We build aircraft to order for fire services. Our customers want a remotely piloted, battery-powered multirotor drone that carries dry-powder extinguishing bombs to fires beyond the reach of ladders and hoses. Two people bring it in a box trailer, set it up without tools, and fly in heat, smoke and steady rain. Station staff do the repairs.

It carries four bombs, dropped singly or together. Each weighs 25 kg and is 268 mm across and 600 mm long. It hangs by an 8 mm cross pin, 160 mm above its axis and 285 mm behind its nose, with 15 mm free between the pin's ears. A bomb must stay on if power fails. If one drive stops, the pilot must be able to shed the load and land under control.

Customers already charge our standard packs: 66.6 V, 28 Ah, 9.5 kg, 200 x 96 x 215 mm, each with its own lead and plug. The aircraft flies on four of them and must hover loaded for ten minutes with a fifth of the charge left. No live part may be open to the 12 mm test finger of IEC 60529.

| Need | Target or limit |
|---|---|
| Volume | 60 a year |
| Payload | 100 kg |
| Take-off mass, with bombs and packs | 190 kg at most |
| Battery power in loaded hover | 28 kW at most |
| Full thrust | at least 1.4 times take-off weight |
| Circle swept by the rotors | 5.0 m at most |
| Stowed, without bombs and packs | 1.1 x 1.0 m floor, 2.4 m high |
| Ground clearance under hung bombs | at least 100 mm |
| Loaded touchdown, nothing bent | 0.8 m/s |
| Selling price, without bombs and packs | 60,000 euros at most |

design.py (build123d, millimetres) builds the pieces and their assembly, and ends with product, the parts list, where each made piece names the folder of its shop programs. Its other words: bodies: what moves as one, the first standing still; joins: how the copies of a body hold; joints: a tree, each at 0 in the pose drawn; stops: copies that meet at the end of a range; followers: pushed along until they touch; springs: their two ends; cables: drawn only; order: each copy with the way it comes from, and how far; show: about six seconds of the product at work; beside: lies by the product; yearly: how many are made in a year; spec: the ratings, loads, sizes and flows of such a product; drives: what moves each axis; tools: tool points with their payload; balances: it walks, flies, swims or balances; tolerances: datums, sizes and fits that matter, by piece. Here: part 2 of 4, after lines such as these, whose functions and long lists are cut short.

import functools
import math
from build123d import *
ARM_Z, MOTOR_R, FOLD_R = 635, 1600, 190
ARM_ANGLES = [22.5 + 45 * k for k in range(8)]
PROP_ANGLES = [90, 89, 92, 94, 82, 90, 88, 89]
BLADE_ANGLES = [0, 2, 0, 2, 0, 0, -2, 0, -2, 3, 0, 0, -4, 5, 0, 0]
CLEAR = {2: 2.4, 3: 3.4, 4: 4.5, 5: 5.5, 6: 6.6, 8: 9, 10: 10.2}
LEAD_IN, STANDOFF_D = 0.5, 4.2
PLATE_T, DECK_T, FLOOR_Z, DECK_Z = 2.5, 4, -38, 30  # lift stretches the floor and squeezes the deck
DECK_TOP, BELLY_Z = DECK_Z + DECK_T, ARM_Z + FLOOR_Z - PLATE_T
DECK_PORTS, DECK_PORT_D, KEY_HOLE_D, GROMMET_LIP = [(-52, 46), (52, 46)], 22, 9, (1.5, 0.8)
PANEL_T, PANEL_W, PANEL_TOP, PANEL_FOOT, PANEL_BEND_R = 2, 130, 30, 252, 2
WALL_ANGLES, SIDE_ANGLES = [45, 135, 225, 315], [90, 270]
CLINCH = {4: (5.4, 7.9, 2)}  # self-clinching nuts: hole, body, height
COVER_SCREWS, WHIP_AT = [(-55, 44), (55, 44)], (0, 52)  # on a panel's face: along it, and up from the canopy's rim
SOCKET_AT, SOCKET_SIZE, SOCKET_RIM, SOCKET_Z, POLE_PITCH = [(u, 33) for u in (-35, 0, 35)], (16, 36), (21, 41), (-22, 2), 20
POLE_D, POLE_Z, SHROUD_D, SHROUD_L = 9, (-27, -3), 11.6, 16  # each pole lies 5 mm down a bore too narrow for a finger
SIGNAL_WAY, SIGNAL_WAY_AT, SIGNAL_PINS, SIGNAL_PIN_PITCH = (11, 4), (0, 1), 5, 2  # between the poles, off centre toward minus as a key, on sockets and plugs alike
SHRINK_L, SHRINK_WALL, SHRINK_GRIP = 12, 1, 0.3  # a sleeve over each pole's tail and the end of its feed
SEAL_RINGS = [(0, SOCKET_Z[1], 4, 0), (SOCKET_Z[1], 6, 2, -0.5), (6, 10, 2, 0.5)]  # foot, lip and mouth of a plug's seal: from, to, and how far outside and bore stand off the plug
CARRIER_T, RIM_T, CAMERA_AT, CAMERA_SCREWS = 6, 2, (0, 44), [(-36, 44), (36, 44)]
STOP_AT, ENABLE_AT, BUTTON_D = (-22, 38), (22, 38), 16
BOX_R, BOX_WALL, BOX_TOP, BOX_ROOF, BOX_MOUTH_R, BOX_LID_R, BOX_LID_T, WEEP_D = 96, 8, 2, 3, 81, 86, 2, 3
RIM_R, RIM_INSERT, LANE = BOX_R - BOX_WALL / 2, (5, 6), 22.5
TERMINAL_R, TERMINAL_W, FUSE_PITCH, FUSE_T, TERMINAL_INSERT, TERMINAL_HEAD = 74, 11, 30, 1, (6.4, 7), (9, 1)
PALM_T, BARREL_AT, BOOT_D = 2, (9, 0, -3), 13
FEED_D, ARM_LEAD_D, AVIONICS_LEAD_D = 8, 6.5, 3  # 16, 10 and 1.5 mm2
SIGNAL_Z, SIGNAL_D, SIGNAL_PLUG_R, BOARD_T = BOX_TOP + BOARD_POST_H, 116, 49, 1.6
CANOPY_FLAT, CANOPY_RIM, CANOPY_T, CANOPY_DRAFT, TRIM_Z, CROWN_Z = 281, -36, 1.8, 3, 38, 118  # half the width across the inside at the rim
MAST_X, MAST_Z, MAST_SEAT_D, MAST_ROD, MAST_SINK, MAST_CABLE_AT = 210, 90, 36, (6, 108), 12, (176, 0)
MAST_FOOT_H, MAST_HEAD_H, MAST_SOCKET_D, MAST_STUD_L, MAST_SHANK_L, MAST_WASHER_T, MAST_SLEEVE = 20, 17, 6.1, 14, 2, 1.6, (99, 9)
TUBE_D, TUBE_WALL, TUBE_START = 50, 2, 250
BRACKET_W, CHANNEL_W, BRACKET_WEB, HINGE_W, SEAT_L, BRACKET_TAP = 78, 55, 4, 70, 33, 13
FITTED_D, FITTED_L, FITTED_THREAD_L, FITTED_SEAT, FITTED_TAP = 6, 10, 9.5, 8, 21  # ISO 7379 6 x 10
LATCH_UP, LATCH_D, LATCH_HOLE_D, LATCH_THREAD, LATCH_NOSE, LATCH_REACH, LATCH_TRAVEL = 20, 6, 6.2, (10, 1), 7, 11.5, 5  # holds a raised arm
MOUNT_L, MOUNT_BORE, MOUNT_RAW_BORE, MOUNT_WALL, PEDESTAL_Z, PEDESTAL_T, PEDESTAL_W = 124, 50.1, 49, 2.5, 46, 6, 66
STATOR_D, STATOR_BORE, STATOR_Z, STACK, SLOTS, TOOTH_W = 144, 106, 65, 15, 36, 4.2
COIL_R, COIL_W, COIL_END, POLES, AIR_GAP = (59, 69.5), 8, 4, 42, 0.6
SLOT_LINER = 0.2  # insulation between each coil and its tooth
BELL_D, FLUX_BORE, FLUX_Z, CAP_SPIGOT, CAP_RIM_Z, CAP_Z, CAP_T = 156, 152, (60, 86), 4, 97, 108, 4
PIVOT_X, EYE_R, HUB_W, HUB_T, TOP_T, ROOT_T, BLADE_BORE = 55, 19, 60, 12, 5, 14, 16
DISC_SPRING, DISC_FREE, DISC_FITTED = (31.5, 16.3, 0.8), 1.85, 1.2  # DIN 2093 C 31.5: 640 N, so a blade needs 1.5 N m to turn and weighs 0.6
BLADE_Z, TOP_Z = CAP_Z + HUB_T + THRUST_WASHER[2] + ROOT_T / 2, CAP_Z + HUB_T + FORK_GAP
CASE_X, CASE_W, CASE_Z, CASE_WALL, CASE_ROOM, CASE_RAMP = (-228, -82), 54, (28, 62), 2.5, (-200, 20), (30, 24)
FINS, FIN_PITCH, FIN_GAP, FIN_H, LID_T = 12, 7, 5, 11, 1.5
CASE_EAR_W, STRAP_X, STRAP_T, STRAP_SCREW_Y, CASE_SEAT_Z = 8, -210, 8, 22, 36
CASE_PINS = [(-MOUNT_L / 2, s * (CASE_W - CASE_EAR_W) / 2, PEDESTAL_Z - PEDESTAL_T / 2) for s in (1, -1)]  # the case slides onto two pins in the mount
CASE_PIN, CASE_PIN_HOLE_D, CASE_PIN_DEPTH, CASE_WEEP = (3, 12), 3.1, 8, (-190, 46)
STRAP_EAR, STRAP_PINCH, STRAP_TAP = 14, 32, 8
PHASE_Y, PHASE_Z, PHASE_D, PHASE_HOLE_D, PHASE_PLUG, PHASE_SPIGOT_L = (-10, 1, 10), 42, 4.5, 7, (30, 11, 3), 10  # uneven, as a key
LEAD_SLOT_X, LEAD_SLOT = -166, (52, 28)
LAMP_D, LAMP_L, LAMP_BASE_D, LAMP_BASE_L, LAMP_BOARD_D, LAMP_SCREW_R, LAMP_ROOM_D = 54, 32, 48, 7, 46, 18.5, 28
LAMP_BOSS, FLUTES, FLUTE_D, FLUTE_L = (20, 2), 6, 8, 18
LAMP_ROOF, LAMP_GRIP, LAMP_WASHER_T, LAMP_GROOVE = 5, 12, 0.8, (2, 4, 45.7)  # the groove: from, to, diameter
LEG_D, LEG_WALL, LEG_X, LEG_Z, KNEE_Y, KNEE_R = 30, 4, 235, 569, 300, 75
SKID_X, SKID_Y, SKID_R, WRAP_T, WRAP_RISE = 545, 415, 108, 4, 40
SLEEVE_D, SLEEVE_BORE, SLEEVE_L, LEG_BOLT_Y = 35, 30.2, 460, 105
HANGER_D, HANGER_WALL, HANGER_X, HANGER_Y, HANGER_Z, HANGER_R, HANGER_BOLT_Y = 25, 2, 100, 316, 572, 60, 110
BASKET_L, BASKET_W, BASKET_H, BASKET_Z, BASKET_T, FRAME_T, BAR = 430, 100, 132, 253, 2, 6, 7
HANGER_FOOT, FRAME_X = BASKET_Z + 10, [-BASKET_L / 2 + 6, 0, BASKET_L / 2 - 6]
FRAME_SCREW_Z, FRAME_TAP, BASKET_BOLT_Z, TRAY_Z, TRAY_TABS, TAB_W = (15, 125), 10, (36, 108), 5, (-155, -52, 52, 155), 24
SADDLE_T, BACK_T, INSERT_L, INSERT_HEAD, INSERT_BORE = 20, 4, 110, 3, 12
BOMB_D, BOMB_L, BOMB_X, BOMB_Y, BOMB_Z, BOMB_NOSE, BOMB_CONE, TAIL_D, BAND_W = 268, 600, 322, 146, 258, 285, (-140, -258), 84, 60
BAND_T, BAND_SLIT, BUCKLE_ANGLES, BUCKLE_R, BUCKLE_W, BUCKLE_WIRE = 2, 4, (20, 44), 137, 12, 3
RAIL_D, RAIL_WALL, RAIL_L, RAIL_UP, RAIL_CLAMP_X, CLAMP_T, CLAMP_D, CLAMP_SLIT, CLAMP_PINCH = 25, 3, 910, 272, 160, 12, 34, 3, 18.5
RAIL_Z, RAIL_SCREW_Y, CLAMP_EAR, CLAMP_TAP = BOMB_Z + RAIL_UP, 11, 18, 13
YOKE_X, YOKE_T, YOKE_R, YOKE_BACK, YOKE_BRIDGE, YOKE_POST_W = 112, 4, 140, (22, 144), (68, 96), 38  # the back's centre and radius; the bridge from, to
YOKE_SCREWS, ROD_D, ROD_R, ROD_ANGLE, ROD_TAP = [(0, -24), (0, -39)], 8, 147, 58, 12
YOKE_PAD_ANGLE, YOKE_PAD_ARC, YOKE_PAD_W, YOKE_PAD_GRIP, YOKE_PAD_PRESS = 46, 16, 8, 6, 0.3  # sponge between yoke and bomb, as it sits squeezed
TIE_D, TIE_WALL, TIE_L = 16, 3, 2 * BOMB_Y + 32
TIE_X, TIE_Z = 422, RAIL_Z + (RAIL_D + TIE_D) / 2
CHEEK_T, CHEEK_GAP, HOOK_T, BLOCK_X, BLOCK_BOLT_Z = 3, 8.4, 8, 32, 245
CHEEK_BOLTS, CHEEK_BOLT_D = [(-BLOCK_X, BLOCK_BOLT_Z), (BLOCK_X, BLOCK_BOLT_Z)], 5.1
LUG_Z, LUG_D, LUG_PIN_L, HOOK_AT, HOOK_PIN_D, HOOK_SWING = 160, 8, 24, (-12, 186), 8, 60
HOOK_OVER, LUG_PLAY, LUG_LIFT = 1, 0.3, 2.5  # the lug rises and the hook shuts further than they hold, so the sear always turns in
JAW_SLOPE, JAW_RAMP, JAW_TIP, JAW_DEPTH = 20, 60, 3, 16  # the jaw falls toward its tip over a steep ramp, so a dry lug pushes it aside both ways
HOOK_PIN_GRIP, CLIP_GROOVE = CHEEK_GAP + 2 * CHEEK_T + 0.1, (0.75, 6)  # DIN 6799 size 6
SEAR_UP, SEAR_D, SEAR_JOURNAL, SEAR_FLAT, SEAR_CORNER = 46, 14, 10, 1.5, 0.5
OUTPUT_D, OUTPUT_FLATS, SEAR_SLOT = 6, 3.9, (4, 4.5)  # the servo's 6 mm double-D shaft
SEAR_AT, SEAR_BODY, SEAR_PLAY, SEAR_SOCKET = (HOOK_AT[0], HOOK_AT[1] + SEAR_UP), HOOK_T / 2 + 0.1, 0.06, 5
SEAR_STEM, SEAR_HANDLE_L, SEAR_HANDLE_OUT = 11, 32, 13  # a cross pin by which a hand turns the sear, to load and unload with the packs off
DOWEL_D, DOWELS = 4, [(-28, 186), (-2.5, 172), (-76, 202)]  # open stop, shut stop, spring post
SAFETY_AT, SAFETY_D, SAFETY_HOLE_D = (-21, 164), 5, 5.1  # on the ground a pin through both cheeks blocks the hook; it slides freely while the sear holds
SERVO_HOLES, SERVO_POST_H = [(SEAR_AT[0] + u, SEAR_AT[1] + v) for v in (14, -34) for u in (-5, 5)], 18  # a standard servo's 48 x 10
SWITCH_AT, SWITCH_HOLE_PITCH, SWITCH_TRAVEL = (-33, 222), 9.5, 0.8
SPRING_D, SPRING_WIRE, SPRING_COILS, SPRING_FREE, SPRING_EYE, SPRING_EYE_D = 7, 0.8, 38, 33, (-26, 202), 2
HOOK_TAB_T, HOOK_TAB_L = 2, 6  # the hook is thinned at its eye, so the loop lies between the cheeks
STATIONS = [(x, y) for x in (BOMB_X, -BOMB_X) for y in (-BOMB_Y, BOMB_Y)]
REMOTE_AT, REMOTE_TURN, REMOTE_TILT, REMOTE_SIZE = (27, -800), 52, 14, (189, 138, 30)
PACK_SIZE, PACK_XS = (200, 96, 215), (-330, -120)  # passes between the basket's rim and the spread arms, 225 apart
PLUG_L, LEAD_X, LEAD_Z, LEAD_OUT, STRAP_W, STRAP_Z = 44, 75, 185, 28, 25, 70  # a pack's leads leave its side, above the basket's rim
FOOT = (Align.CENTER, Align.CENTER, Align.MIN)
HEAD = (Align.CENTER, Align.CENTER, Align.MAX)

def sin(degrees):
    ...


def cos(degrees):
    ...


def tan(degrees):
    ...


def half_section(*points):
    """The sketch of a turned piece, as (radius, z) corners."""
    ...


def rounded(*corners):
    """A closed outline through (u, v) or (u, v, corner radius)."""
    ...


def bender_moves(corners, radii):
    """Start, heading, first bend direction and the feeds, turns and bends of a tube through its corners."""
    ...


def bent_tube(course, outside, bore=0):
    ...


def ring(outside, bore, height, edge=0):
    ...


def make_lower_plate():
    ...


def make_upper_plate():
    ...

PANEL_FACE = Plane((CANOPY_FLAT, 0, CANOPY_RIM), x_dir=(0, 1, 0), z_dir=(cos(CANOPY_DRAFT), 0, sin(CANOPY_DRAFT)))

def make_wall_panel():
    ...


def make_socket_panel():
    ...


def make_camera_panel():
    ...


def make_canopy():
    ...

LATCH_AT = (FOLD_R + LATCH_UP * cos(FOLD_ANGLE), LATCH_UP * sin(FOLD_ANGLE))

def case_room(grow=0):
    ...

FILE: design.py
def make_controller_case():
    (start, end), (low, high), room, rebate = CASE_X, CASE_Z, case_room(), case_room(1.2)
    with BuildPart() as case:
        with BuildSketch(Plane.XY.offset(low)), Locations(((start + end) / 2, 0)):
            Rectangle(end - start, CASE_W)
        extrude(amount=high - low)
        with BuildSketch(Plane.XY.offset(PEDESTAL_Z)), Locations((end, 0)):  # two ears reach to the motor mount
            Rectangle(-MOUNT_L / 2 - end, CASE_W, align=(Align.MIN, Align.CENTER))
            RectangleRounded(60, CASE_W - 2 * CASE_EAR_W, 3.5, align=(Align.MIN, Align.CENTER), mode=Mode.SUBTRACT)
        extrude(amount=-PEDESTAL_T)
        with BuildSketch(Plane.XY.offset(low)):
            add(room)
        extrude(amount=CASE_ROOM[1], mode=Mode.SUBTRACT)
        with BuildSketch(Plane.XY.offset(low)):
            add(rebate)
        extrude(amount=LID_T, mode=Mode.SUBTRACT)
        with Locations(*[(end + FIN_GAP / 2 - k * FIN_PITCH, 0, high) for k in range(1, FINS + 1)]):
            Box(FIN_GAP, CASE_W, FIN_H, align=HEAD, mode=Mode.SUBTRACT)
        with BuildSketch(Plane.XZ):
            add(rounded((start, high), (start, high - CASE_RAMP[1]), (start + CASE_RAMP[0], high)))
        extrude(amount=CASE_W, both=True, mode=Mode.SUBTRACT)
        with Locations(*[(STRAP_X, s * STRAP_SCREW_Y, high) for s in (1, -1)]):
            CounterBoreHole(CLEAR[3] / 2, 6.5 / 2, high - CASE_SEAT_Z)
        with Locations(*CASE_PINS):
            Cylinder(CASE_PIN_HOLE_D / 2, 2 * CASE_PIN_DEPTH, rotation=(0, 90, 0), mode=Mode.SUBTRACT)
        with Locations((CASE_WEEP[0], 0, CASE_WEEP[1])):  # water from the tube runs out of a hanging case
            Cylinder(WEEP_D / 2, CASE_W + 2, rotation=(90, 0, 0), mode=Mode.SUBTRACT)
        with Locations(*[(end, y, PHASE_Z) for y in PHASE_Y]):
            Cylinder(PHASE_HOLE_D / 2, 3 * CASE_WALL, rotation=(0, 90, 0), mode=Mode.SUBTRACT)
    return case.part


def make_controller_lid():  # sealed on; controller, case and lid are changed as one, by two screws
    outline = case_room(1)
    with BuildPart() as lid:
        with BuildSketch():
            add(outline)
            with Locations((LEAD_SLOT_X, 0)):
                SlotOverall(LEAD_SLOT[0] - 2, LEAD_SLOT[1] - 2, mode=Mode.SUBTRACT)
        extrude(amount=LID_T)
    return lid.part


def make_controller_strap():  # across the tube: x is the pod's y, y the pod's z
    out, half, ear = MOUNT_BORE / 2 + MOUNT_WALL, CASE_W / 2, STRAP_EAR / 2
    with BuildPart() as strap:
        with BuildSketch():
            Circle(out)
            add(rounded((-half, 0), (half, 0), (half, CASE_Z[0], 1), (-half, CASE_Z[0], 1)))
            add(rounded((-ear, 0), (-ear, -STRAP_PINCH - 5, 1), (ear, -STRAP_PINCH - 5, 1), (ear, 0)))
            Circle(MOUNT_BORE / 2, mode=Mode.SUBTRACT)
            Rectangle(CLAMP_SLIT, 40, align=(Align.CENTER, Align.MAX), mode=Mode.SUBTRACT)
        extrude(amount=STRAP_T / 2, both=True)
        with Locations((0, -STRAP_PINCH, 0)):
            Cylinder(CLEAR[3] / 2, 8, rotation=(0, 90, 0), align=HEAD, mode=Mode.SUBTRACT)
            Cylinder(3 / 2, 8, rotation=(0, 90, 0), align=FOOT, mode=Mode.SUBTRACT)
        with Locations(*[(s * STRAP_SCREW_Y, CASE_Z[0], 0) for s in (1, -1)]):
            Cylinder(3 / 2, STRAP_TAP, rotation=(90, 0, 0), align=FOOT, mode=Mode.SUBTRACT)
    return strap.part


def make_lamp_base():  # along z from the end of the tube
    plug, out, (near, far, root) = TUBE_D / 2 - TUBE_WALL - 0.05, LAMP_BASE_D / 2 - 0.05, LAMP_GROOVE
    with BuildPart() as base:
        revolve(half_section((14, -8), (plug - LEAD_IN, -8), (plug, -8 + LEAD_IN), (plug, 0), (out, 0), (out, near), (root / 2, near), (root / 2, far), (out, far), (out, LAMP_BASE_L - 0.8),
                             (out - 0.8, LAMP_BASE_L), (14, LAMP_BASE_L)))
        with GridLocations(2 * LAMP_SCREW_R, 0, 2, 1):
            Hole(3 / 2)
    return base.part


def make_lamp_board():
    with BuildPart() as board:
        Cylinder(LAMP_BOARD_D / 2, BOARD_T, align=FOOT)
        with GridLocations(2 * LAMP_SCREW_R, 0, 2, 1):
            Hole(3.2 / 2)
    return board.part


def make_lamp_lens():
    out, skirt, room, seat = LAMP_D / 2, LAMP_BASE_D / 2, LAMP_ROOM_D / 2, LAMP_BASE_L + BOARD_T
    boss, front = LAMP_BOSS[0] / 2, LAMP_L - LAMP_BOSS[1]
    with BuildPart() as lens:
        with BuildSketch(Plane.XZ):
            add(rounded((skirt + LEAD_IN, 0.5), (out, 0.5), (out, front, 9), (boss, front), (boss - LAMP_BOSS[1], LAMP_L), (0, LAMP_L),
                        (0, LAMP_L - LAMP_ROOF), (room, LAMP_L - LAMP_ROOF), (room, seat), (skirt, seat), (skirt, 0.5 + LEAD_IN)))
        revolve()
        with Locations((0, 0, LAMP_L)), GridLocations(2 * LAMP_SCREW_R, 0, 2, 1):
            CounterBoreHole(CLEAR[3] / 2, 6 / 2, LAMP_L - seat - LAMP_GRIP)
        with Locations((0, 0, LAMP_L)), PolarLocations(out, FLUTES):
            Cylinder(FLUTE_D / 2, FLUTE_L, align=HEAD, mode=Mode.SUBTRACT)
    return lens.part


# ---------------------------------------------------------------- Landing gear and baskets
SKID_HALF = [(LEG_X, -5, LEG_Z), (LEG_X, -KNEE_Y, LEG_Z), (SKID_X, -SKID_Y, LEG_D / 2 + WRAP_T)]
SKID_COURSE = bender_moves(SKID_HALF + [(-x, y, z) for x, y, z in SKID_HALF[::-1]], [KNEE_R, SKID_R, SKID_R, KNEE_R])
HANGER_COURSE = bender_moves([(0, -HANGER_Y, HANGER_FOOT), (0, -HANGER_Y, HANGER_Z), (0, HANGER_Y, HANGER_Z), (0, HANGER_Y, HANGER_FOOT)], [HANGER_R, HANGER_R])


def make_skid():  # bent soft, then hardened to T6
    tube = bent_tube(SKID_COURSE, LEG_D, LEG_D - 2 * LEG_WALL)
    with BuildPart() as skid:
        add(tube)
        with Locations((LEG_X, -LEG_BOLT_Y, LEG_Z), (-LEG_X, -LEG_BOLT_Y, LEG_Z)):
            Cylinder(CLEAR[6] / 2, LEG_D + 2, mode=Mode.SUBTRACT)
    return skid.part


def make_skid_wrap():
    knee, heel = Vector(SKID_HALF[1]), Vector(SKID_HALF[2])
    up = (knee - heel).normalized()
    top = heel + up * (SKID_R / tan(up.get_angle(Vector(-1, 0, 0)) / 2) + WRAP_RISE)
    return bent_tube(bender_moves([top, heel, (-heel.X, heel.Y, heel.Z), (-top.X, top.Y, top.Z)], [SKID_R, SKID_R]), LEG_D + 2 * WRAP_T, LEG_D)


def make_leg_sleeve():  # joins the left and the right leg
    with BuildPart() as sleeve:
        with BuildSketch(Plane.XZ):
            Circle(SLEEVE_D / 2)
            Circle(SLEEVE_BORE / 2, mode=Mode.SUBTRACT)
        extrude(amount=SLEEVE_L / 2, both=True)
        with GridLocations(0, 2 * LEG_BOLT_Y, 1, 2):
            Hole(CLEAR[6] / 2)
    return sleeve.part


def saddle(tube_d, rise):
    """One of two blocks that cradle a tube under the lower plate, so that their bolt can't flatten it; y is up from the tube's axis."""
    with BuildPart() as block:
        with BuildSketch():
            add(rounded((-tube_d / 2, tube_d / 5), (tube_d / 2, tube_d / 5), (tube_d / 2 + 4, rise, 1), (-tube_d / 2 - 4, rise, 1)))
            Circle(tube_d / 2, mode=Mode.SUBTRACT)
        extrude(amount=SADDLE_T / 2, both=True)
        Cylinder(CLEAR[6] / 2, 2 * rise, rotation=(90, 0, 0), mode=Mode.SUBTRACT)
    return block.part


def make_leg_saddle():
    return saddle(SLEEVE_D, BELLY_Z - LEG_Z)


def make_hanger_saddle():
    return saddle(HANGER_D, BELLY_Z - HANGER_Z)


def make_basket_hanger():
    tube = bent_tube(HANGER_COURSE, HANGER_D, HANGER_D - 2 * HANGER_WALL)
    with BuildPart() as hanger:
        add(tube)
        with Locations((0, -HANGER_BOLT_Y, HANGER_Z), (0, HANGER_BOLT_Y, HANGER_Z)):
            Cylinder(CLEAR[6] / 2, HANGER_D + 2, mode=Mode.SUBTRACT)
        with Locations(*[(0, 0, BASKET_Z + z) for z in BASKET_BOLT_Z]):
            Cylinder(CLEAR[5] / 2, 2 * (HANGER_Y + HANGER_D), rotation=(90, 0, 0), mode=Mode.SUBTRACT)
    return hanger.part


INSERT_HOLES = [BASKET_Z + z - HANGER_FOOT for z in BASKET_BOLT_Z]


def make_hanger_insert():  # closes the tube, and lines it where the basket's bolts clamp
    r, head = HANGER_D / 2 - HANGER_WALL - 0.15, HANGER_D / 2 - LEAD_IN
    with BuildPart() as insert:
        revolve(half_section((0, -INSERT_HEAD), (head - 1, -INSERT_HEAD), (head, 1 - INSERT_HEAD), (head, 0), (r, 0), (r, INSERT_L - 1), (r - 1, INSERT_L),
                             (INSERT_BORE / 2, INSERT_L), (INSERT_BORE / 2, INSERT_HEAD), (0, INSERT_HEAD)))
        with Locations(*[(0, 0, z) for z in INSERT_HOLES]):
            Cylinder(CLEAR[5] / 2, HANGER_D, rotation=(90, 0, 0), mode=Mode.SUBTRACT)
    return insert.part


def lattice(u0, v0, u1, v1):
    """The four three-cornered windows that leave a diagonal cross in a bay."""
    u, v, slope = (u0 + u1) / 2, (v0 + v1) / 2, math.degrees(math.atan2(v1 - v0, u1 - u0))
    du, dv, r = BAR / 2 / sin(slope), BAR / 2 / cos(slope), 3
    return [rounded((u0 + du, edge, r), (u1 - du, edge, r), (u, v + s * dv, r)) for edge, s in ((v0, -1), (v1, 1))] + \
           [rounded((edge, v0 + dv, r), (edge, v1 - dv, r), (u + s * du, v, r)) for edge, s in ((u0, -1), (u1, 1))]


def basket_wall(thickness):
    posts = [FRAME_X[0], -HANGER_X, 0, HANGER_X, FRAME_X[2]]
    windows = [w for a, b in zip(posts, posts[1:]) for w in lattice(a + 6, 13, b - 6, BASKET_H - 9)]
    with BuildPart() as side:
        with BuildSketch():
            RectangleRounded(BASKET_L, BASKET_H, 4, align=(Align.CENTER, Align.MIN))
            add(windows, mode=Mode.SUBTRACT)
            with Locations(*[(x, z) for x in FRAME_X for z in FRAME_SCREW_Z]):
                Circle(CLEAR[3] / 2, mode=Mode.SUBTRACT)
            with Locations(*[(x, z) for x in (-HANGER_X, HANGER_X) for z in BASKET_BOLT_Z]):
                Circle(CLEAR[5] / 2, mode=Mode.SUBTRACT)
            with Locations(*[(x, TRAY_Z - 0.1) for x in TRAY_TABS]):
                Rectangle(TAB_W + 0.5, max(BASKET_T + 0.4, 0.8 * thickness), align=(Align.CENTER, Align.MIN), mode=Mode.SUBTRACT)
        extrude(amount=thickness)
    return side.part


def make_basket_side():
    return basket_wall(BASKET_T)


def make_basket_back():  # takes the overhang of two packs to the hangers
    return basket_wall(BACK_T)


def make_basket_frame():
    low = TRAY_Z + BASKET_T
    windows = lattice(7 - BASKET_W / 2, low + 13, BASKET_W / 2 - 7, BASKET_H - 12)
    with BuildPart() as frame:
        with BuildSketch():
            with Locations((0, low)):
                Rectangle(BASKET_W, BASKET_H - low, align=(Align.CENTER, Align.MIN))
            add(windows, mode=Mode.SUBTRACT)
        extrude(amount=FRAME_T / 2, both=True)
        with Locations(*[(s * BASKET_W / 2, z, 0) for s in (1, -1) for z in FRAME_SCREW_Z]):
            Cylinder(3 / 2, 2 * FRAME_TAP, rotation=(0, 90, 0), mode=Mode.SUBTRACT)
    return frame.part


def make_basket_floor():
    posts = [FRAME_X[0], -HANGER_X, 0, HANGER_X, FRAME_X[2]]
    windows = [w for a, b in zip(posts, posts[1:]) for w in lattice(a + 7, 12 - BASKET_W / 2, b - 7, BASKET_W / 2 - 12)]
    with BuildPart() as floor:
        with BuildSketch():
            Rectangle(BASKET_L - 4, BASKET_W - 0.2)
            with Locations(*[(x, 0) for x in TRAY_TABS]):
                Rectangle(TAB_W, BASKET_W + 2 * BASKET_T)
            add(windows, mode=Mode.SUBTRACT)
        extrude(amount=BASKET_T)
    return floor.part


# ---------------------------------------------------------------- Bomb rack
def make_rail():
    with BuildPart() as rail:
        with BuildSketch(Plane.YZ):
            Circle(RAIL_D / 2)
            Circle(RAIL_D / 2 - RAIL_WALL, mode=Mode.SUBTRACT)
        extrude(amount=RAIL_L / 2, both=True)
        with GridLocations(2 * TIE_X, 0, 2, 1):
            Hole(CLEAR[5] / 2)
    return rail.part


def make_cross_tie():
    with BuildPart() as tie:
        with BuildSketch(Plane.XZ):
            Circle(TIE_D / 2)
            Circle(TIE_D / 2 - TIE_WALL, mode=Mode.SUBTRACT)
        extrude(amount=TIE_L / 2, both=True)
        with GridLocations(0, 2 * BOMB_Y, 1, 2):
            Hole(CLEAR[5] / 2)
    return tie.part


def rail_grip(stem, way):
    """A slit clamp round the rail, with its stem on one side and its pinch ears on the other (way 1: ears up)."""
    with BuildPart() as clamp:
        with BuildSketch():
            Circle(CLAMP_D / 2)
            add(stem)
            add(rounded((-CLAMP_EAR / 2, 0), (CLAMP_EAR / 2, 0), (CLAMP_EAR / 2, way * 24, 1.5), (-CLAMP_EAR / 2, way * 24, 1.5)))
            Circle(RAIL_D / 2 + 0.05, mode=Mode.SUBTRACT)
            with Locations((0, way * 15)):
                Rectangle(CLAMP_SLIT, 30, mode=Mode.SUBTRACT)
        extrude(amount=CLAMP_T / 2, both=True)
        with Locations((0, way * CLAMP_PINCH, 0)):
            Cylinder(CLEAR[4] / 2, 10, rotation=(0, 90, 0), align=HEAD, mode=Mode.SUBTRACT)
            Cylinder(4 / 2, 10, rotation=(0, 90, 0), align=FOOT, mode=Mode.SUBTRACT)
    return clamp.part


def make_rail_clamp():
    rise, half = BELLY_Z - RAIL_Z, CLAMP_D / 2
    grip = rail_grip(rounded((-half, 0), (half, 0), (half, rise, 1), (-half, rise, 1)), -1)
    with BuildPart() as clamp:
        add(grip)
        with BuildSketch(), Locations((0, 32)):
            RectangleRounded(22, 26, 6)
        extrude(amount=CLAMP_T, both=True, mode=Mode.SUBTRACT)
        with Locations(*[(s * RAIL_SCREW_Y, rise, 0) for s in (1, -1)]):
            Cylinder(5 / 2, CLAMP_TAP, rotation=(90, 0, 0), align=FOOT, mode=Mode.SUBTRACT)
    return clamp.part


def make_release_clamp():
    bolt = BLOCK_BOLT_Z - RAIL_UP
    grip = rail_grip(rounded((-CHEEK_GAP / 2, 0), (-CHEEK_GAP / 2, bolt - 8), (CHEEK_GAP / 2, bolt - 8), (CHEEK_GAP / 2, 0)), 1)
    with BuildPart() as clamp:
        add(grip)
        with Locations((0, bolt, 0)):
            Cylinder(CHEEK_BOLT_D / 2, CHEEK_GAP + 2, rotation=(0, 90, 0), mode=Mode.SUBTRACT)
    return clamp.part


SWITCH_HOLES = [(SWITCH_AT[0] - 2, SWITCH_AT[1] + s * SWITCH_HOLE_PITCH / 2) for s in (1, -1)]


def make_release_cheek():
    notch, roof, low, top = LUG_D / 2 + LUG_PLAY, LUG_Z + LUG_D / 2 + LUG_LIFT, LUG_Z - 9, BLOCK_BOLT_Z + 8
    with BuildPart() as cheek:
        with BuildSketch():
            add(rounded((-24, low, 4), (-notch - 3, low), (-notch, low + 4), (-notch, roof, 4), (notch, roof, 4), (notch, low + 4), (notch + 3, low), (16, low, 4),
                        (BLOCK_X + 9, 222, 10), (BLOCK_X + 9, top, 5), (-BLOCK_X - 9, top, 5), (-46, 214, 6), (DOWELS[2][0] - 8, 209, 4), (DOWELS[2][0] - 8, 194, 4)))
            for places, d in (([HOOK_AT], HOOK_PIN_D), ([SEAR_AT], SEAR_JOURNAL), (DOWELS, DOWEL_D), (SERVO_HOLES, STANDOFF_D), (SWITCH_HOLES, CLEAR[2]),
                              (CHEEK_BOLTS, CHEEK_BOLT_D), ([SAFETY_AT], SAFETY_HOLE_D), ([(14, 208)], 18)):
                with Locations(*places):
                    Circle(d / 2, mode=Mode.SUBTRACT)
        extrude(amount=CHEEK_T)
    return cheek.part


TAIL_LEAN = math.degrees(math.asin(SEAR_D / 2 / SEAR_UP))  # the tail's face touches the sear's round


def on_tail(along, behind):
    return (-along * sin(TAIL_LEAN) - behind * cos(TAIL_LEAN), along * cos(TAIL_LEAN) - behind * sin(TAIL_LEAN))


def make_release_hook():  # about its pin; a rising lug pushes it aside by the ramp under its jaw
    jaw, bar, reach = LUG_Z - LUG_D / 2 / cos(JAW_SLOPE) - HOOK_AT[1], -HOOK_AT[0], SEAR_UP + SEAR_FLAT - 0.7
    tip, low = (bar + JAW_TIP, jaw - JAW_TIP * tan(JAW_SLOPE)), jaw - JAW_DEPTH
    back = (DOWELS[0][0] - HOOK_AT[0]) * cos(HOOK_SWING) + DOWEL_D / 2
    front = DOWELS[1][0] - HOOK_AT[0] - DOWEL_D / 2 - (HOOK_AT[1] - DOWELS[1][1]) * sin(HOOK_OVER)
    eye = (SPRING_EYE[0] - HOOK_AT[0], SPRING_EYE[1] - HOOK_AT[1])
    with BuildPart() as hook:
        with BuildSketch():
            add(rounded((back, low, 6), (tip[0] - (tip[1] - low) / tan(JAW_RAMP), low, 3), (*tip, 1), (front, jaw + (bar - front) * tan(JAW_SLOPE), 1.6),
                        (front, 7, 4), (*on_tail(16, 0), 6), on_tail(reach, 0), (*on_tail(reach - 1.2, 6), 1),
                        (*on_tail(24, 6), 2), (eye[0] - HOOK_TAB_L / 2, eye[1] + 4, 2), (eye[0] - HOOK_TAB_L / 2, eye[1] - 4, 2), (-8, 5, 4), (-8, -5, 4), (back, -9, 4)))
            Circle(HOOK_PIN_D / 2, mode=Mode.SUBTRACT)
            with Locations(eye):
                Circle(SPRING_EYE_D / 2, mode=Mode.SUBTRACT)
        extrude(amount=HOOK_T / 2, both=True)
        with BuildSketch(Plane.XZ.offset(-eye[1])), Locations((eye[0] - HOOK_TAB_L / 2, 0)), GridLocations(0, HOOK_T + HOOK_TAB_T, 1, 2):
            RectangleRounded(2 * HOOK_TAB_L, HOOK_T, SEAR_CORNER)
        extrude(amount=10, both=True, mode=Mode.SUBTRACT)
    return hook.part


def make_sear():  # a half-shaft: the hook's tail bears on its round, and passes its flat
    r, body, face = (SEAR_JOURNAL - SEAR_PLAY) / 2, SEAR_BODY, CHEEK_GAP / 2 + CHEEK_T
    stem = face + SEAR_STEM
    with BuildPart() as sear:
        revolve(half_section((0, -stem), (r - LEAD_IN, -stem), (r, LEAD_IN - stem), (r, -body), (SEAR_D / 2, -body), (SEAR_D / 2, body), (r, body), (r, face + SEAR_SOCKET - LEAD_IN),
                             (r - LEAD_IN, face + SEAR_SOCKET), (0, face + SEAR_SOCKET)))
        with BuildSketch(Plane.YZ), Locations((0, face + SEAR_SOCKET)):
            RectangleRounded(SEAR_SLOT[0], 2 * SEAR_SLOT[1], SEAR_CORNER)
        extrude(amount=SEAR_D, both=True, mode=Mode.SUBTRACT)
        with BuildSketch(Plane.XZ), Locations((-SEAR_FLAT, 0)):
            RectangleRounded(SEAR_D, 2 * body + 0.4, SEAR_CORNER, align=(Align.MIN, Align.CENTER))
        extrude(amount=SEAR_D, both=True, mode=Mode.SUBTRACT)
        with Locations((0, 0, -SEAR_HANDLE_OUT)):
            Cylinder(DOWEL_D / 2, SEAR_D, rotation=(0, 90, 0), mode=Mode.SUBTRACT)
    return sear.part


def make_hook_pin():
    r, grip, (width, root) = HOOK_PIN_D / 2 - 0.02, HOOK_PIN_GRIP, CLIP_GROOVE
    with BuildPart() as pin:
        revolve(half_section((0, 2), (5, 2), (5.5, 1.5), (5.5, 0), (r, 0), (r, -grip), (root / 2, -grip), (root / 2, -grip - width), (r, -grip - width),
                             (r, -grip - 2.5), (r - LEAD_IN, -grip - 3), (0, -grip - 3)))
    return pin.part


SPRING_L = SPRING_EYE[0] - HOOK_TAB_L / 2 - DOWELS[2][0] - DOWEL_D / 2


def make_hook_spring():  # pulls the empty hook shut with 5 N; its loops go round the post and through the hook's eye
    return ring(SPRING_D, SPRING_D - 2 * SPRING_WIRE, SPRING_L)


RODS_AT, ROD_L = [(s * ROD_R * sin(ROD_ANGLE), ROD_R * cos(ROD_ANGLE)) for s in (-1, 1)], 2 * YOKE_X - YOKE_T


def make_sway_yoke():  # lies over two bombs abreast and hangs on both rails; x is across, y up from the bombs' axes
    (lift, back), (foot, bridge), eye = YOKE_BACK, YOKE_BRIDGE, CLAMP_D / 2
    post = rounded((-YOKE_POST_W / 2, LUG_Z), (YOKE_POST_W / 2, LUG_Z), (eye, RAIL_UP + eye, eye - 1), (-eye, RAIL_UP + eye, eye - 1))
    with BuildPart() as yoke:
        with BuildSketch():
            Rectangle(2 * BOMB_Y, 2 * bridge)
            with GridLocations(2 * BOMB_Y, 0, 2, 1):
                with Locations((0, lift)):
                    Circle(back)
                add(post)
                Circle(YOKE_R, mode=Mode.SUBTRACT)
            with Locations((0, foot)):
                Rectangle(4 * BOMB_D, BOMB_D, align=(Align.CENTER, Align.MAX), mode=Mode.SUBTRACT)
            for low, high, radius in ((LUG_Z, lift + back, 30), (bridge - 1, bridge + 1, 12), (foot - 1, foot + 1, 3)):
                fillet(vertices().filter_by_position(Axis.Y, low, high), radius)
            with GridLocations(2 * BOMB_Y, 0, 2, 1):
                with Locations((0, RAIL_UP)):
                    Circle(RAIL_D / 2 + 0.15, mode=Mode.SUBTRACT)
                with Locations(*RODS_AT, *[(x, RAIL_UP + y) for x, y in YOKE_SCREWS]):
                    Circle(CLEAR[4] / 2, mode=Mode.SUBTRACT)
        extrude(amount=YOKE_T)
    return yoke.part


def make_yoke_clamp():
    low = YOKE_SCREWS[1][1] - 6
    grip = rail_grip(rounded((-6, 0), (-6, low, 3), (6, low, 3), (6, 0)), 1)
    with BuildPart() as clamp:
        add(grip)
        with Locations(*YOKE_SCREWS):
            Hole(4 / 2)
    return clamp.part


def make_guard_rod():  # ties the tips of two yokes
    with BuildPart() as bar:
        Cylinder(ROD_D / 2, ROD_L)
        with Locations((0, 0, ROD_L / 2), (0, 0, -ROD_L / 2)):
            Cylinder(4 / 2, 2 * ROD_TAP, mode=Mode.SUBTRACT)
    return bar.part


# ---------------------------------------------------------------- Bought parts
def cap_screw(d, length):  # ISO 4762
    head, key = {2: (3.8, 1.5), 3: (5.5, 2.5), 4: (7, 3), 5: (8.5, 4), 6: (10, 5)}[d]
    with BuildPart() as screw:
        revolve(half_section((0, -length), (0.38 * d, -length), (d / 2, 0.12 * d - length), (d / 2, 0), (head / 2, 0), (head / 2, 0.9 * d), (0.45 * head, d), (0, d)))
        with BuildSketch(Plane.XY.offset(d)):
            RegularPolygon(key / 2, 6, major_radius=False)
        extrude(amount=-0.55 * d, mode=Mode.SUBTRACT)
    return screw.part


def button_screw(d, length):  # ISO 7380
    head, key = {3: (5.7, 2), 4: (7.6, 2.5), 5: (9.5, 3), 8: (14, 5), 10: (17.5, 6)}[d]
    with BuildPart() as screw:
        revolve(half_section((0, -length), (0.38 * d, -length), (d / 2, 0.12 * d - length), (d / 2, 0), (head / 2, 0), (head / 2, 0.08 * d), (0.42 * head, 0.3 * d), (0.22 * head, 0.55 * d), (0, 0.55 * d)))
        with BuildSketch(Plane.XY.offset(0.55 * d)):
            RegularPolygon(key / 2, 6, major_radius=False)
        extrude(amount=-0.35 * d, mode=Mode.SUBTRACT)
    return screw.part


def nut(d, height, insert=0):  # ISO 4035 and 10511
    flats = {4: 7, 5: 8, 6: 10, 8: 13, 16: 19}[d]
    with BuildPart() as part:
        with BuildSketch():
            RegularPolygon(flats / 2, 6, major_radius=False)
        extrude(amount=height)
        if insert:
            Cylinder(0.45 * flats, height + insert, align=FOOT)
        Hole(d / 2)
    return part.part


def rod(d, length):
    with BuildPart() as part:
        Cylinder(d / 2, length, align=FOOT)
        chamfer(edges().filter_by(GeomType.CIRCLE), d / 10)
    return part.part

def shoulder_screw(d, length):  # ISO 7379
    head, height, key, size, thread_l = {6: (10, 4.5, 3, 5, FITTED_THREAD_L), 10: (16, 7, 5, 8, 13)}[d]
    r, tip = d / 2 - 0.002 * d, -length - thread_l
    with BuildPart() as screw:
        revolve(half_section((0, height), (head / 2 - 0.5, height), (head / 2, height - 0.5), (head / 2, 0), (r, 0), (r, 0.1 - length), (size / 2, 0.1 - length),
                             (size / 2, tip + size / 8), (3 * size / 8, tip), (0, tip)))
        with BuildSketch(Plane.XY.offset(height)):
            RegularPolygon(key / 2, 6, major_radius=False)
        extrude(amount=-0.6 * height, mode=Mode.SUBTRACT)
    return screw.part


def make_latch_body():  # z = 0 on the bracket's cheek
    with BuildPart() as body:
        with BuildSketch():
            RegularPolygon(6, 6, major_radius=False)
        extrude(amount=10)
        Cylinder(LATCH_THREAD[0] / 2, LATCH_NOSE, align=HEAD)
        Hole(LATCH_D / 2 + 0.03)
    return body.part


def make_latch_pin():  # the rising socket pushes its chamfered tip back, and its spring drops it into the socket's hole
    r = LATCH_D / 2
    with BuildPart() as pin:
        revolve(half_section((0, -LATCH_REACH), (r - 1, -LATCH_REACH), (r, 0.8 - LATCH_REACH), (r, 10), (5.5, 10), (5.5, 16), (9, 20), (9, 23), (8, 24), (0, 24)))
    return pin.part


def make_blade_spring():  # between z = 0 and its fitted height, and a little into both faces
    (outside, bore, t), press = DISC_SPRING, 0.1
    with BuildPart() as disc:
        revolve(half_section((bore / 2, -press), (outside / 2, DISC_FITTED + press - t), (outside / 2, DISC_FITTED + press), (bore / 2, t - press)))
    return disc.part


def make_rim_insert():
    with BuildPart() as insert:
        Cylinder(RIM_INSERT[0] / 2, RIM_INSERT[1], align=HEAD)
        Hole(4 / 2)
    return insert.part


def make_terminal_insert():  # its head takes the screw's clamp, so that no plastic lies in the joint
    (d, length), (head, rise) = TERMINAL_INSERT, TERMINAL_HEAD
    with BuildPart() as insert:
        revolve(half_section((2.5, -rise), (head / 2, -rise), (head / 2, 0), (d / 2 + 0.04, 0), (d / 2 + 0.04, length), (2.5, length)))
    return insert.part


def make_terminal_screw():  # z = 0 under its captive washer
    plain = cap_screw(5, 10)
    with BuildPart() as screw:
        Cylinder(5, 1, align=FOOT)
        with Locations((0, 0, 1)):
            add(plain)
    return screw.part


def bolt_down_fuse():  # about its inner hole
    with BuildPart() as fuse:
        with BuildSketch(), Locations((FUSE_PITCH / 2, 0)):
            SlotCenterToCenter(FUSE_PITCH, TERMINAL_W)
            with GridLocations(FUSE_PITCH, 0, 2, 1):
                Circle(CLEAR[5] / 2, mode=Mode.SUBTRACT)
        extrude(amount=FUSE_T)
        with Locations((FUSE_PITCH / 2, 0, -1)):
            Box(16, 12, 8)
    return fuse.part


def ring_lug(lead_d):  # crimped on its lead; its boot fills the hole in the box's wall
    start, _, axis = BARREL_AT
    with BuildPart() as lug:
        with BuildSketch():
            Circle(TERMINAL_W / 2)
            Rectangle(start - 1, TERMINAL_W, align=(Align.MIN, Align.CENTER))
            Circle(CLEAR[5] / 2, mode=Mode.SUBTRACT)
        extrude(amount=-PALM_T)
        for x, d, length, mode in ((start - 2, 9, 5, Mode.ADD), (start + 3, BOOT_D, 16, Mode.ADD), (start, lead_d, 19, Mode.SUBTRACT)):
            with Locations((x, 0, axis)):
                Cylinder(d / 2, length, rotation=(0, 90, 0), align=FOOT, mode=mode)
    return lug.part


def make_e_clip():
    with BuildPart() as clip:
        with BuildSketch():
            Circle(6)
            Circle(3, mode=Mode.SUBTRACT)
            Rectangle(7, 5.2, align=(Align.MIN, Align.CENTER), mode=Mode.SUBTRACT)
        extrude(amount=0.7)
    return clip.part


def clinch_nut(d):
    shank, body, height = CLINCH[d]
    with BuildPart() as part:
        revolve(half_section((d / 2, -0.9), (shank / 2, -0.9), (shank / 2, 0), (body / 2, 0), (body / 2, height), (d / 2, height)))
    return part.part


def o_ring(inside, outside, cord):
    """As it lies between two diameters, which squeeze it."""
    with BuildPart() as seal:
        Torus((inside + outside) / 4, cord / 2)
    return seal.part


def spring_pin(length):  # ISO 8752; 0.4 over its hole when free
    with BuildPart() as pin:
        revolve(half_section((1.2, 0), (1.7, 0), (DOWEL_D / 2 + 0.04, 0.7), (DOWEL_D / 2 + 0.04, length - 0.7), (1.7, length), (1.2, length)))
        Box(0.4, DOWEL_D, length, align=(Align.CENTER, Align.MAX, Align.MIN), mode=Mode.SUBTRACT)
    return pin.part


def make_lead_grommet():
    with BuildPart() as grommet:
        with BuildSketch(Plane.XY.offset(18)):
            SlotOverall(*LEAD_SLOT)
            SlotOverall(LEAD_SLOT[0] - 3, LEAD_SLOT[1] - 3, mode=Mode.SUBTRACT)
        extrude(amount=CASE_Z[0] - 18)
    return grommet.part


def grommet(length, width, plate):
    """Lines a round or oval hole in a plate that lies on z = 0."""
    def outline(grow):
        return SlotOverall(length + 2 * grow, width + 2 * grow, mode=Mode.PRIVATE) if length > width else Circle(width / 2 + grow, mode=Mode.PRIVATE)
    with BuildPart() as part:
        for z, height, grow in ((-GROMMET_LIP[0], *GROMMET_LIP), (0, plate, 0), (plate, *GROMMET_LIP)):
            with BuildSketch(Plane.XY.offset(z)):
                add(outline(grow))
                add(outline(-2), mode=Mode.SUBTRACT)
            extrude(amount=height)
    return part.part


def make_stator_core():
    with BuildPart() as core:
        with BuildSketch(Plane.XY.offset(STATOR_Z)):
            Circle(STATOR_D / 2)
            with PolarLocations(0, SLOTS, 180 / SLOTS):
                add(slot_shape(), mode=Mode.SUBTRACT)
            Circle(STATOR_BORE / 2, mode=Mode.SUBTRACT)
        extrude(amount=STACK)
    return core.part


def slot_shape():
    half = [(r, r * tan(180 / SLOTS) - TOOTH_W / 2 / cos(180 / SLOTS)) for r in (COIL_R[0] - 1, COIL_R[1] + 0.8)] + [(STATOR_D / 2 + 0.2, 1)]
    return rounded(*half, *[(u, -v) for u, v in half[::-1]])


def make_stator_winding():
    with BuildPart() as coil:
        with BuildSketch(Plane.YZ.offset(COIL_R[0])), Locations((0, STATOR_Z + STACK / 2)):
            add(rounded(*[(s * u, t * v) for s, t, turn in ((1, 1, 1), (-1, 1, -1), (-1, -1, 1), (1, -1, -1))
                          for u, v in [(COIL_W / 2, STACK / 2 + 1.5), (COIL_W / 4, STACK / 2 + COIL_END)][::turn]]))
            Rectangle(TOOTH_W + 2 * SLOT_LINER, STACK + 2 * SLOT_LINER, mode=Mode.SUBTRACT)
        extrude(amount=COIL_R[1] - COIL_R[0])
    with BuildPart() as winding:
        with PolarLocations(0, SLOTS):
            add(coil.part)
        revolve(half_section((COIL_R[0] - 1.5, STATOR_Z - 2), (COIL_R[0] + 0.5, STATOR_Z - 2), (COIL_R[0] + 0.5, STATOR_Z - 0.5), (COIL_R[0] - 1.5, STATOR_Z - 0.5)))
    return winding.part


def make_magnet_set():
    with BuildPart() as magnets:
        with BuildSketch(Plane.XY.offset(STATOR_Z)):
            Circle(FLUX_BORE / 2 - 0.03)
            Circle(STATOR_D / 2 + AIR_GAP, mode=Mode.SUBTRACT)
            with PolarLocations(STATOR_D / 2 + 1, POLES):
                Rectangle(4, 2, mode=Mode.SUBTRACT)
        extrude(amount=STACK)
    return magnets.part


CONTROLLER_X, CONTROLLER_INLET = (CASE_ROOM[0] + 4, CASE_X[1] - CASE_WALL), (LEAD_SLOT_X + 20, CASE_Z[0] + 11)


def make_speed_controller():  # potted whole; its transistors lie against the roof of the case
    (start, end), (inlet_x, inlet_z), roof = CONTROLLER_X, CONTROLLER_INLET, CASE_Z[0] + CASE_ROOM[1]
    with BuildPart() as unit:
        for x, depth in ((start, 4), (inlet_x - 3, 16)):
            with BuildSketch(Plane.XY.offset(roof)), Locations(((x + end) / 2, 0)):
                RectangleRounded(end - x, 42, 4)
            extrude(amount=-depth)
        with Locations((inlet_x, 0, inlet_z)):  # sealed socket for supply and signals
            Box(3, 24, 9, align=(Align.MAX, Align.CENTER, Align.CENTER), mode=Mode.SUBTRACT)
        with Locations(*[(CASE_X[1], y, PHASE_Z) for y in PHASE_Y]):
            Cylinder(PHASE_HOLE_D / 2, PHASE_SPIGOT_L, rotation=(0, 90, 0), align=HEAD, mode=Mode.SUBTRACT)
    return unit.part


def make_phase_plug():  # moulded on the motor's leads; its three sleeves seal in the wall of the case
    with BuildPart() as plug:
        with BuildSketch(Plane.YZ):
            RectangleRounded(*PHASE_PLUG[:2], 3)
        extrude(amount=PHASE_PLUG[2])
        with BuildSketch(Plane.YZ), Locations(*[(y, 0) for y in PHASE_Y]):
            Circle(PHASE_HOLE_D / 2)
        extrude(amount=-PHASE_SPIGOT_L)
    return plug.part


def make_power_socket():
    back, front = SOCKET_Z
    with BuildPart() as socket:
        with BuildSketch(Plane.XY.offset(front)):
            RectangleRounded(*SOCKET_SIZE, 4)
        extrude(amount=back - front)
        with BuildSketch(Plane.XY.offset(-PANEL_T)):
            RectangleRounded(*SOCKET_RIM, 4)
        extrude(amount=-RIM_T)
        with Locations((*SIGNAL_WAY_AT, front)):
            Box(*SIGNAL_WAY, SHROUD_L / 2, align=HEAD, mode=Mode.SUBTRACT)
            with Locations((0, 0, -1)), GridLocations(SIGNAL_PIN_PITCH, 0, SIGNAL_PINS, 1):
                Cylinder(0.5, SHROUD_L / 2, align=HEAD)
        with Locations((0, 0, front)), GridLocations(0, POLE_PITCH, 1, 2):
            CounterBoreHole(POLE_D / 2 - 1, SHROUD_D / 2, SHROUD_L)
    return socket.part


def make_socket_seal():  # glued to the panel round its socket; its lip grips the plug and keeps rain out
    with BuildPart() as seal:
        for low, high, outside, bore in SEAL_RINGS:
            with BuildSketch(Plane.XY.offset(low)):
                RectangleRounded(SOCKET_SIZE[0] + 2 * outside, SOCKET_SIZE[1] + 2 * outside, 4 + outside)
                RectangleRounded(SOCKET_SIZE[0] + 2 * bore, SOCKET_SIZE[1] + 2 * bore, 4 + bore, mode=Mode.SUBTRACT)
            extrude(amount=high - low)
    return seal.part


def make_power_contact():  # the socket is moulded round its waist
    (tail, tip), (back, front), r = POLE_Z, SOCKET_Z, POLE_D / 2
    with BuildPart() as contact:
        revolve(half_section((0, tail), (r, tail), (r, back), (r - 1, back), (r - 1, front - SHROUD_L), (r, front - SHROUD_L), (r, tip - 1), (r - 1, tip), (0, tip)))
    return contact.part


def make_contact_sleeve():  # shrunk on, so that a hand in the belly meets nothing live
    tail, back = POLE_Z[0], SOCKET_Z[0]
    pole, lead, end = (POLE_D - SHRINK_GRIP) / 2, FEED_D / 2, back - SHRINK_L
    with BuildPart() as sleeve:
        revolve(half_section((pole, back), (pole, tail), (lead, tail), (lead, end), (lead + SHRINK_WALL, end), (pole + SHRINK_WALL, tail), (pole + SHRINK_WALL, back)))
    return sleeve.part


def module(length, width, height, ports):
    """An avionics box with a row of keyed sockets at both ends."""
    with BuildPart() as box:
        with BuildSketch():
            RectangleRounded(length, width, 4)
        extrude(amount=height)
        chamfer(edges().group_by(Axis.Z)[-1], 1)
        with Locations((0, 0, height / 2)), GridLocations(length, 12, 2, ports):
            Box(4, 9, 5, mode=Mode.SUBTRACT)
    return box.part


def make_camera():
    with BuildPart() as camera:
        with BuildSketch():
            RectangleRounded(104, 38, 12)
        extrude(amount=28, taper=4)
        with Locations((0, 0, 28)):
            Cylinder(9, 5, align=FOOT)
            with GridLocations(60, 0, 2, 1):
                Cone(6, 12, 6, align=HEAD, mode=Mode.SUBTRACT)
        with Locations(*[(u, 0) for u, _ in CAMERA_SCREWS]):
            Cylinder(3 / 2, 8, align=FOOT, mode=Mode.SUBTRACT)
    return camera.part


def panel_button(knob_d, knob_h):
    r = BUTTON_D / 2
    with BuildPart() as button:
        revolve(half_section((0, -24), (r - 1, -24), (r - 1, -14), (r, -14), (r, 0), (r + 2, 0), (r + 2, 1), (r + 1, 2), (r - 2, 2), (r - 2, knob_h - 1.5), (knob_d / 2, knob_h - 1),
                             (knob_d / 2 - 1, knob_h), (0, knob_h)))
        with Locations((0, 0, -24)), GridLocations(0, 3, 1, 2):
            Box(2.8, 0.5, 6, align=HEAD)
    return button.part


def make_receiver():
    with BuildPart() as puck:
        with BuildSketch(Plane.XZ):
            add(rounded((0, 0), (30, 0, 4), (36, 8, 3), (24, 16, 20), (0, 16)))
        revolve()
    return puck.part


def make_whip():  # on the face of its panel
    with BuildPart() as whip:
        Cylinder(3, 8, align=HEAD)
        Cylinder(6, 24, align=FOOT)
        with Locations(Pos(0, 0, 18) * Rot(-90 + CANOPY_DRAFT, 0, 0)):
            Cone(5, 3.5, 205, align=FOOT)
    return whip.part


def make_servo():  # about its output; z = 0 is the underside of its lugs
    with BuildPart() as servo:
        with Locations((0, -10, -7.5)):
            Box(20, 40, 36, align=FOOT)
        with Locations((0, -10, 0)):
            Box(18, 55, 2.5, align=FOOT)
        with Locations(*[(x - SEAR_AT[0], z - SEAR_AT[1]) for x, z in SERVO_HOLES]):
            Hole(CLEAR[3] / 2, 3)
        with Locations((0, 0, -7.5)):
            Cylinder(OUTPUT_D / 2 + 0.05, 6, align=FOOT, mode=Mode.SUBTRACT)
    return servo.part


def make_servo_output():
    with BuildPart() as output:
        Cylinder(OUTPUT_D / 2, 12.7, align=FOOT)
        with GridLocations(0, OUTPUT_FLATS + 2, 1, 2):
            Box(OUTPUT_D, 2, 5, align=FOOT, mode=Mode.SUBTRACT)
    return output.part


def make_microswitch():
    with BuildPart() as switch:
        Box(10, 20, 6.4, align=HEAD)
        with Locations((-3, 0, -3.2)):
            Box(8, 2.1, 3.1, align=(Align.MIN, Align.CENTER, Align.CENTER), mode=Mode.SUBTRACT)
        with Locations(*[(x - SWITCH_AT[0], z - SWITCH_AT[1]) for x, z in SWITCH_HOLES]):
            Hole(2 / 2)
    return switch.part


def make_switch_plunger():  # pressed in by the shut hook
    reach = HOOK_AT[0] - 6 / cos(TAIL_LEAN) - (SWITCH_AT[1] + 1 - HOOK_AT[1]) * tan(TAIL_LEAN) - SWITCH_AT[0]
    with BuildPart() as plunger:
        with Locations((-2, 0, -3.2)):
            Box(reach + 2, 2, 3, align=(Align.MIN, Align.CENTER, Align.CENTER))
    return plunger.part


def make_bomb():
    r, tail = BOMB_D / 2, BOMB_NOSE - BOMB_L
    with BuildPart() as bomb:
        with BuildSketch():
            with BuildLine():
                nose = CenterArc((BOMB_NOSE - r, 0), r, 0, 90)
                FilletPolyline(nose @ 1, (BOMB_CONE[0], r), (BOMB_CONE[1], TAIL_D / 2), radius=40)
                Polyline((BOMB_CONE[1], TAIL_D / 2), (BOMB_CONE[1], 0), nose @ 0)
            make_face()
            with Locations((0, r)):
                Rectangle(BAND_W, 2 * BAND_T, mode=Mode.SUBTRACT)
        revolve(axis=Axis.X)
    return bomb.part


def make_bomb_tail():
    r, end, slope = BOMB_D / 2, BOMB_NOSE - BOMB_L, (BOMB_D - TAIL_D) / 2 / (BOMB_CONE[0] - BOMB_CONE[1])
    with BuildPart() as tail:
        with BuildSketch():
            add(rounded((end, 0), (end, TAIL_D / 2, 6), (BOMB_CONE[1], TAIL_D / 2), (BOMB_CONE[1], 0)))
        revolve(axis=Axis.X)
        for angle in (45, 135, 225, 315):
            with BuildSketch(Plane.XY.rotated((angle, 0, 0))):
                add(rounded((end + 4, 30), (BOMB_CONE[1] - 1, 30), (BOMB_CONE[1] - 1, TAIL_D / 2 + 1), (BOMB_CONE[1] + 70, TAIL_D / 2 + 2 + 70 * slope), (BOMB_CONE[1] + 50, r, 4), (end + 4, r, 4)))
            extrude(amount=1.5, both=True)
    return tail.part


def make_bomb_band():
    r, ear = BOMB_D / 2 - BAND_T, CHEEK_GAP / 2 + CHEEK_T + 0.3
    with BuildPart() as band:
        with BuildSketch(Plane.YZ):
            Circle(r + BAND_T)
        extrude(amount=BAND_W / 2, both=True)
        for y in (ear, -ear - 4):
            with BuildSketch(Plane.XZ.offset(y)):
                add(rounded((-24, r - 4), (24, r - 4), (7, LUG_Z + 8, 6), (-7, LUG_Z + 8, 6)))
            extrude(amount=4)
        with Locations((0, 0, LUG_Z)):
            Cylinder(LUG_D / 2, LUG_PIN_L, rotation=(90, 0, 0), mode=Mode.SUBTRACT)
        with Locations(*[Rot(s * a, 0, 0) * Pos(0, 0, BUCKLE_R) for a in BUCKLE_ANGLES for s in (1, -1)]):  # an eye for each buckle
            Cylinder(4, BAND_W - 4, rotation=(0, 90, 0))
            Cylinder(BUCKLE_WIRE / 2, BAND_W, rotation=(0, 90, 0), mode=Mode.SUBTRACT)
        with Locations((0, 0, r / 2)):  # below the buckles it runs as two straps
            Box(BAND_SLIT, 2 * BOMB_D, BOMB_D, align=HEAD, mode=Mode.SUBTRACT)
        Cylinder(r, 2 * BAND_W, rotation=(0, 90, 0), mode=Mode.SUBTRACT)
    return band.part


def make_yoke_pad():  # a length of edge trim, about the bomb's axis
    face, lip, half, slot = BOMB_D / 2 - YOKE_PAD_PRESS, YOKE_R + YOKE_PAD_GRIP, YOKE_PAD_W / 2, YOKE_T / 2
    with BuildPart() as pad:
        revolve(half_section((face, -half), (lip, -half), (lip, -slot), (YOKE_R, -slot), (YOKE_R, slot), (lip, slot), (lip, half), (face, half)), revolution_arc=YOKE_PAD_ARC)
    return pad.part


def make_safety_pin():
    r = SAFETY_D / 2
    with BuildPart() as pin:
        revolve(half_section((0, 0), (7, 0), (7, 4), (4, 8), (4, 14), (5.5, 16), (5.5, 18), (r, 18), (r, 38), (r - 1, 39), (0, 39)))
    return pin.part


def make_band_buckle():  # about the side that lies in the band's eye
    with BuildPart() as buckle:
        with BuildSketch(mode=Mode.PRIVATE) as loop:
            RectangleRounded(BAND_W + 2 * BUCKLE_WIRE, BUCKLE_W, BUCKLE_WIRE, align=(Align.CENTER, Align.MAX))
        with BuildSketch(Plane.YZ):
            Circle(BUCKLE_WIRE / 2)
        sweep(path=loop.wire())
    return buckle.part


def tube_plug(d, wall):
    r, bore = d / 2, d / 2 - wall
    with BuildPart() as plug:
        revolve(half_section((0, 4), (r - 1, 4), (r, 3), (r, 0), (bore, 0), (bore, -4), (bore + 0.05, -4), (bore + 0.05, -8), (bore - LEAD_IN, -10), (0, -10)))
    return plug.part


REMOTE_FACE = Pos(0, 0, 46) * Rot(REMOTE_TILT, 0, 0)
SCREEN, SCREEN_AT = (124, 70), (0, -24)


def make_hand_controller():
    w, d, t = REMOTE_SIZE[0] / 2, REMOTE_SIZE[1] / 2, REMOTE_SIZE[2]
    with BuildPart() as remote:
        with BuildSketch(Plane(REMOTE_FACE)):
            add(rounded((-w, -d, 16), (w, -d, 16), (w, d - 22, 14), (w - 24, d, 14), (24 - w, d, 14), (-w, d - 22, 14)))
        extrude(amount=-t)
        chamfer(faces().sort_by(Axis(Plane(REMOTE_FACE).origin, Plane(REMOTE_FACE).z_dir))[-1].edges(), 6)
        with GridLocations(2 * w - 44, 0, 2, 1):  # grips
            Box(34, 2 * d - 44, 26, align=FOOT)
            with Locations((0, 28, 0)):
                Box(34, 36, 36, align=FOOT)
        with Locations(REMOTE_FACE):
            with Locations(SCREEN_AT):
                Box(*SCREEN, 1, align=HEAD, mode=Mode.SUBTRACT)
            with Locations((-56, 36), (56, 36)):
                Cylinder(17, 3, align=HEAD, mode=Mode.SUBTRACT)
                with Locations((0, 0, -3)):
                    Cone(3, 5, 24, align=FOOT)
            with Locations((0, 26)), GridLocations(22, 0, 3, 1):
                Cylinder(4, 1.5, align=FOOT)
            with Locations(*[Pos(x, d - 6, -14) * Rot(-38, 0, 0) for x in (-52, 52)]):  # antennas
                Cone(7, 3.5, 170, align=FOOT)
    return remote.part


def make_screen():
    with BuildPart() as screen:
        Box(*SCREEN, 1, align=HEAD)
    return screen.part


def make_battery_pack():
    with BuildPart() as pack:
        Box(*PACK_SIZE, align=FOOT)
        fillet(edges().filter_by(Axis.Z), 6)
    return pack.part


def power_plug():  # nose down
    with BuildPart() as plug:
        with BuildSketch(Plane.XY.offset(SHROUD_L)):
            RectangleRounded(*SOCKET_SIZE, 4)
        extrude(amount=PLUG_L - SHROUD_L)
        with Locations((*SIGNAL_WAY_AT, SHROUD_L)):
            Box(SIGNAL_WAY[0] - 0.2, SIGNAL_WAY[1] - 0.2, SHROUD_L / 2, align=HEAD)
            with GridLocations(SIGNAL_PIN_PITCH, 0, SIGNAL_PINS, 1):
                Cylinder(0.5, SHROUD_L / 2, align=HEAD, mode=Mode.SUBTRACT)
        with GridLocations(0, POLE_PITCH, 1, 2):
            Cylinder(SHROUD_D / 2 - 0.1, SHROUD_L, align=FOOT)
            Cylinder(POLE_D / 2, SHROUD_L, align=FOOT, mode=Mode.SUBTRACT)
    return plug.part


def make_pack_strap():  # in flight it passes through the basket's lattice
    with BuildPart() as strap:
        with BuildSketch():
            RectangleRounded(PACK_SIZE[0] + 3, PACK_SIZE[1] + 3, 7.5)
            RectangleRounded(*PACK_SIZE[:2], 6, mode=Mode.SUBTRACT)
        extrude(amount=STRAP_W)
    return strap.part


# ---------------------------------------------------------------- Places
HUB = Pos(0, 0, ARM_Z)
ARMS = [HUB * Rot(0, 0, angle) for angle in ARM_ANGLES]
PODS = [arm * Pos(MOTOR_R, 0, 0) * Rot(0 if k % 2 else 180, 0, 0) for k, arm in enumerate(ARMS)]  # odd places stand, even ones hang
ROTORS = [pod * Rot(0, 0, angle) for pod, angle in zip(PODS, PROP_ANGLES)]
PIVOTS = [rotor * Rot(0, 0, turn) * Pos(PIVOT_X, 0, BLADE_Z) for rotor in ROTORS for turn in (0, 180)]
BLADES = [pivot * Rot(0, 0, angle) for pivot, angle in zip(PIVOTS, BLADE_ANGLES)]
ALONG_X, ALONG_Y, AGAINST_Y, DOWN = Rot(0, 90, 0), Rot(-90, 0, 0), Rot(90, 0, 0), Rot(180, 0, 0)
ACROSS_X = Plane.YZ.location
LAMPS = [pod * Pos(MOUNT_L / 2, 0, 0) * ALONG_X for pod in PODS]
FACES = {angle: HUB * Rot(0, 0, angle) * PANEL_FACE.location for angle in range(0, 360, 45)}
DECK = HUB * Pos(0, 0, DECK_TOP)
LATCHES = [arm * Pos(LATCH_AT[0], 0, LATCH_AT[1]) * (ALONG_Y if k % 2 else AGAINST_Y) * Pos(0, 0, HINGE_W / 2) for k, arm in enumerate(ARMS)]
YOKES = [Pos(0, 0, BOMB_Z) * Rot(0, 0, end) * Pos(BOMB_X, 0, 0) * Rot(0, 0, turn) * Pos(ROD_L / 2, 0, 0) * ACROSS_X for end in (0, 180) for turn in (180, 0)]  # z away from the lugs
ARCHES = [yoke * Pos(s * BOMB_Y, 0, 0) for yoke in YOKES for s in (-1, 1)]
YOKE_CLAMPS = [arch * Pos(0, RAIL_UP, YOKE_T + CLAMP_T / 2) for arch in ARCHES]
BAYS = [Pos(x, y, BOMB_Z) for x, y in STATIONS]
SIDES = [Rot(0, 0, 0), Rot(0, 0, 180)]
BASKETS = [side * Pos(0, -HANGER_Y - HANGER_D / 2 - BACK_T - BASKET_W / 2, BASKET_Z) for side in SIDES]
CHEEK_OUT = CHEEK_GAP / 2 + CHEEK_T
SERVO_Y = CHEEK_GAP / 2 + SERVO_POST_H
MAST_TOP = MAST_Z + MAST_FOOT_H + MAST_ROD[1] - 2 * MAST_SINK
REMOTE = Pos(*REMOTE_AT) * Rot(0, 0, REMOTE_TURN)


def at_side(point, y):
    """A point of the release's side view, at that y."""
    return Pos(point[0], y, point[1])


def spread(part, frames, *places):
    return [frame * place * part for frame in frames for place in places or [Location()]]


if __name__ == "__main__":
    m3x6, m3x8, m3x10, m4x8, m5x12 = button_screw(3, 6), button_screw(3, 8), button_screw(3, 10), button_screw(4, 8), cap_screw(5, 12)
    m5_nut, m6_nut, m4x12 = nut(5, 4.7, 1.5), nut(6, 5.2, 1.8), button_screw(4, 12)
    box_rim = [Rot(0, 0, 45 * k) * Pos(RIM_R, 0, BELLY_Z) for k in range(8)]
    sockets = [FACES[a] * Pos(*at) for a in SIDE_ANGLES for at in SOCKET_AT]
    quarters = [(x, y) for x in (1, -1) for y in (-1, 1)]
    assembly = Compound(children=[
        HUB * Pos(0, 0, FLOOR_Z - PLATE_T) * make_lower_plate(),  # Lower plate-1
        HUB * Pos(0, 0, DECK_Z) * make_upper_plate(),  # Upper plate-1
        HUB * make_canopy(),  # Canopy-1
        *spread(m4x8, [FACES[a] for a in WALL_ANGLES], *[Pos(*at, CANOPY_T) for at in COVER_SCREWS]),  # Canopy screw
        *spread(make_wall_panel(), [HUB * Rot(0, 0, a) for a in WALL_ANGLES]),  # Wall panel
        *spread(make_socket_panel(), [HUB * Rot(0, 0, a) for a in SIDE_ANGLES]),  # Socket panel
        HUB * make_camera_panel(),  # Camera panel-1
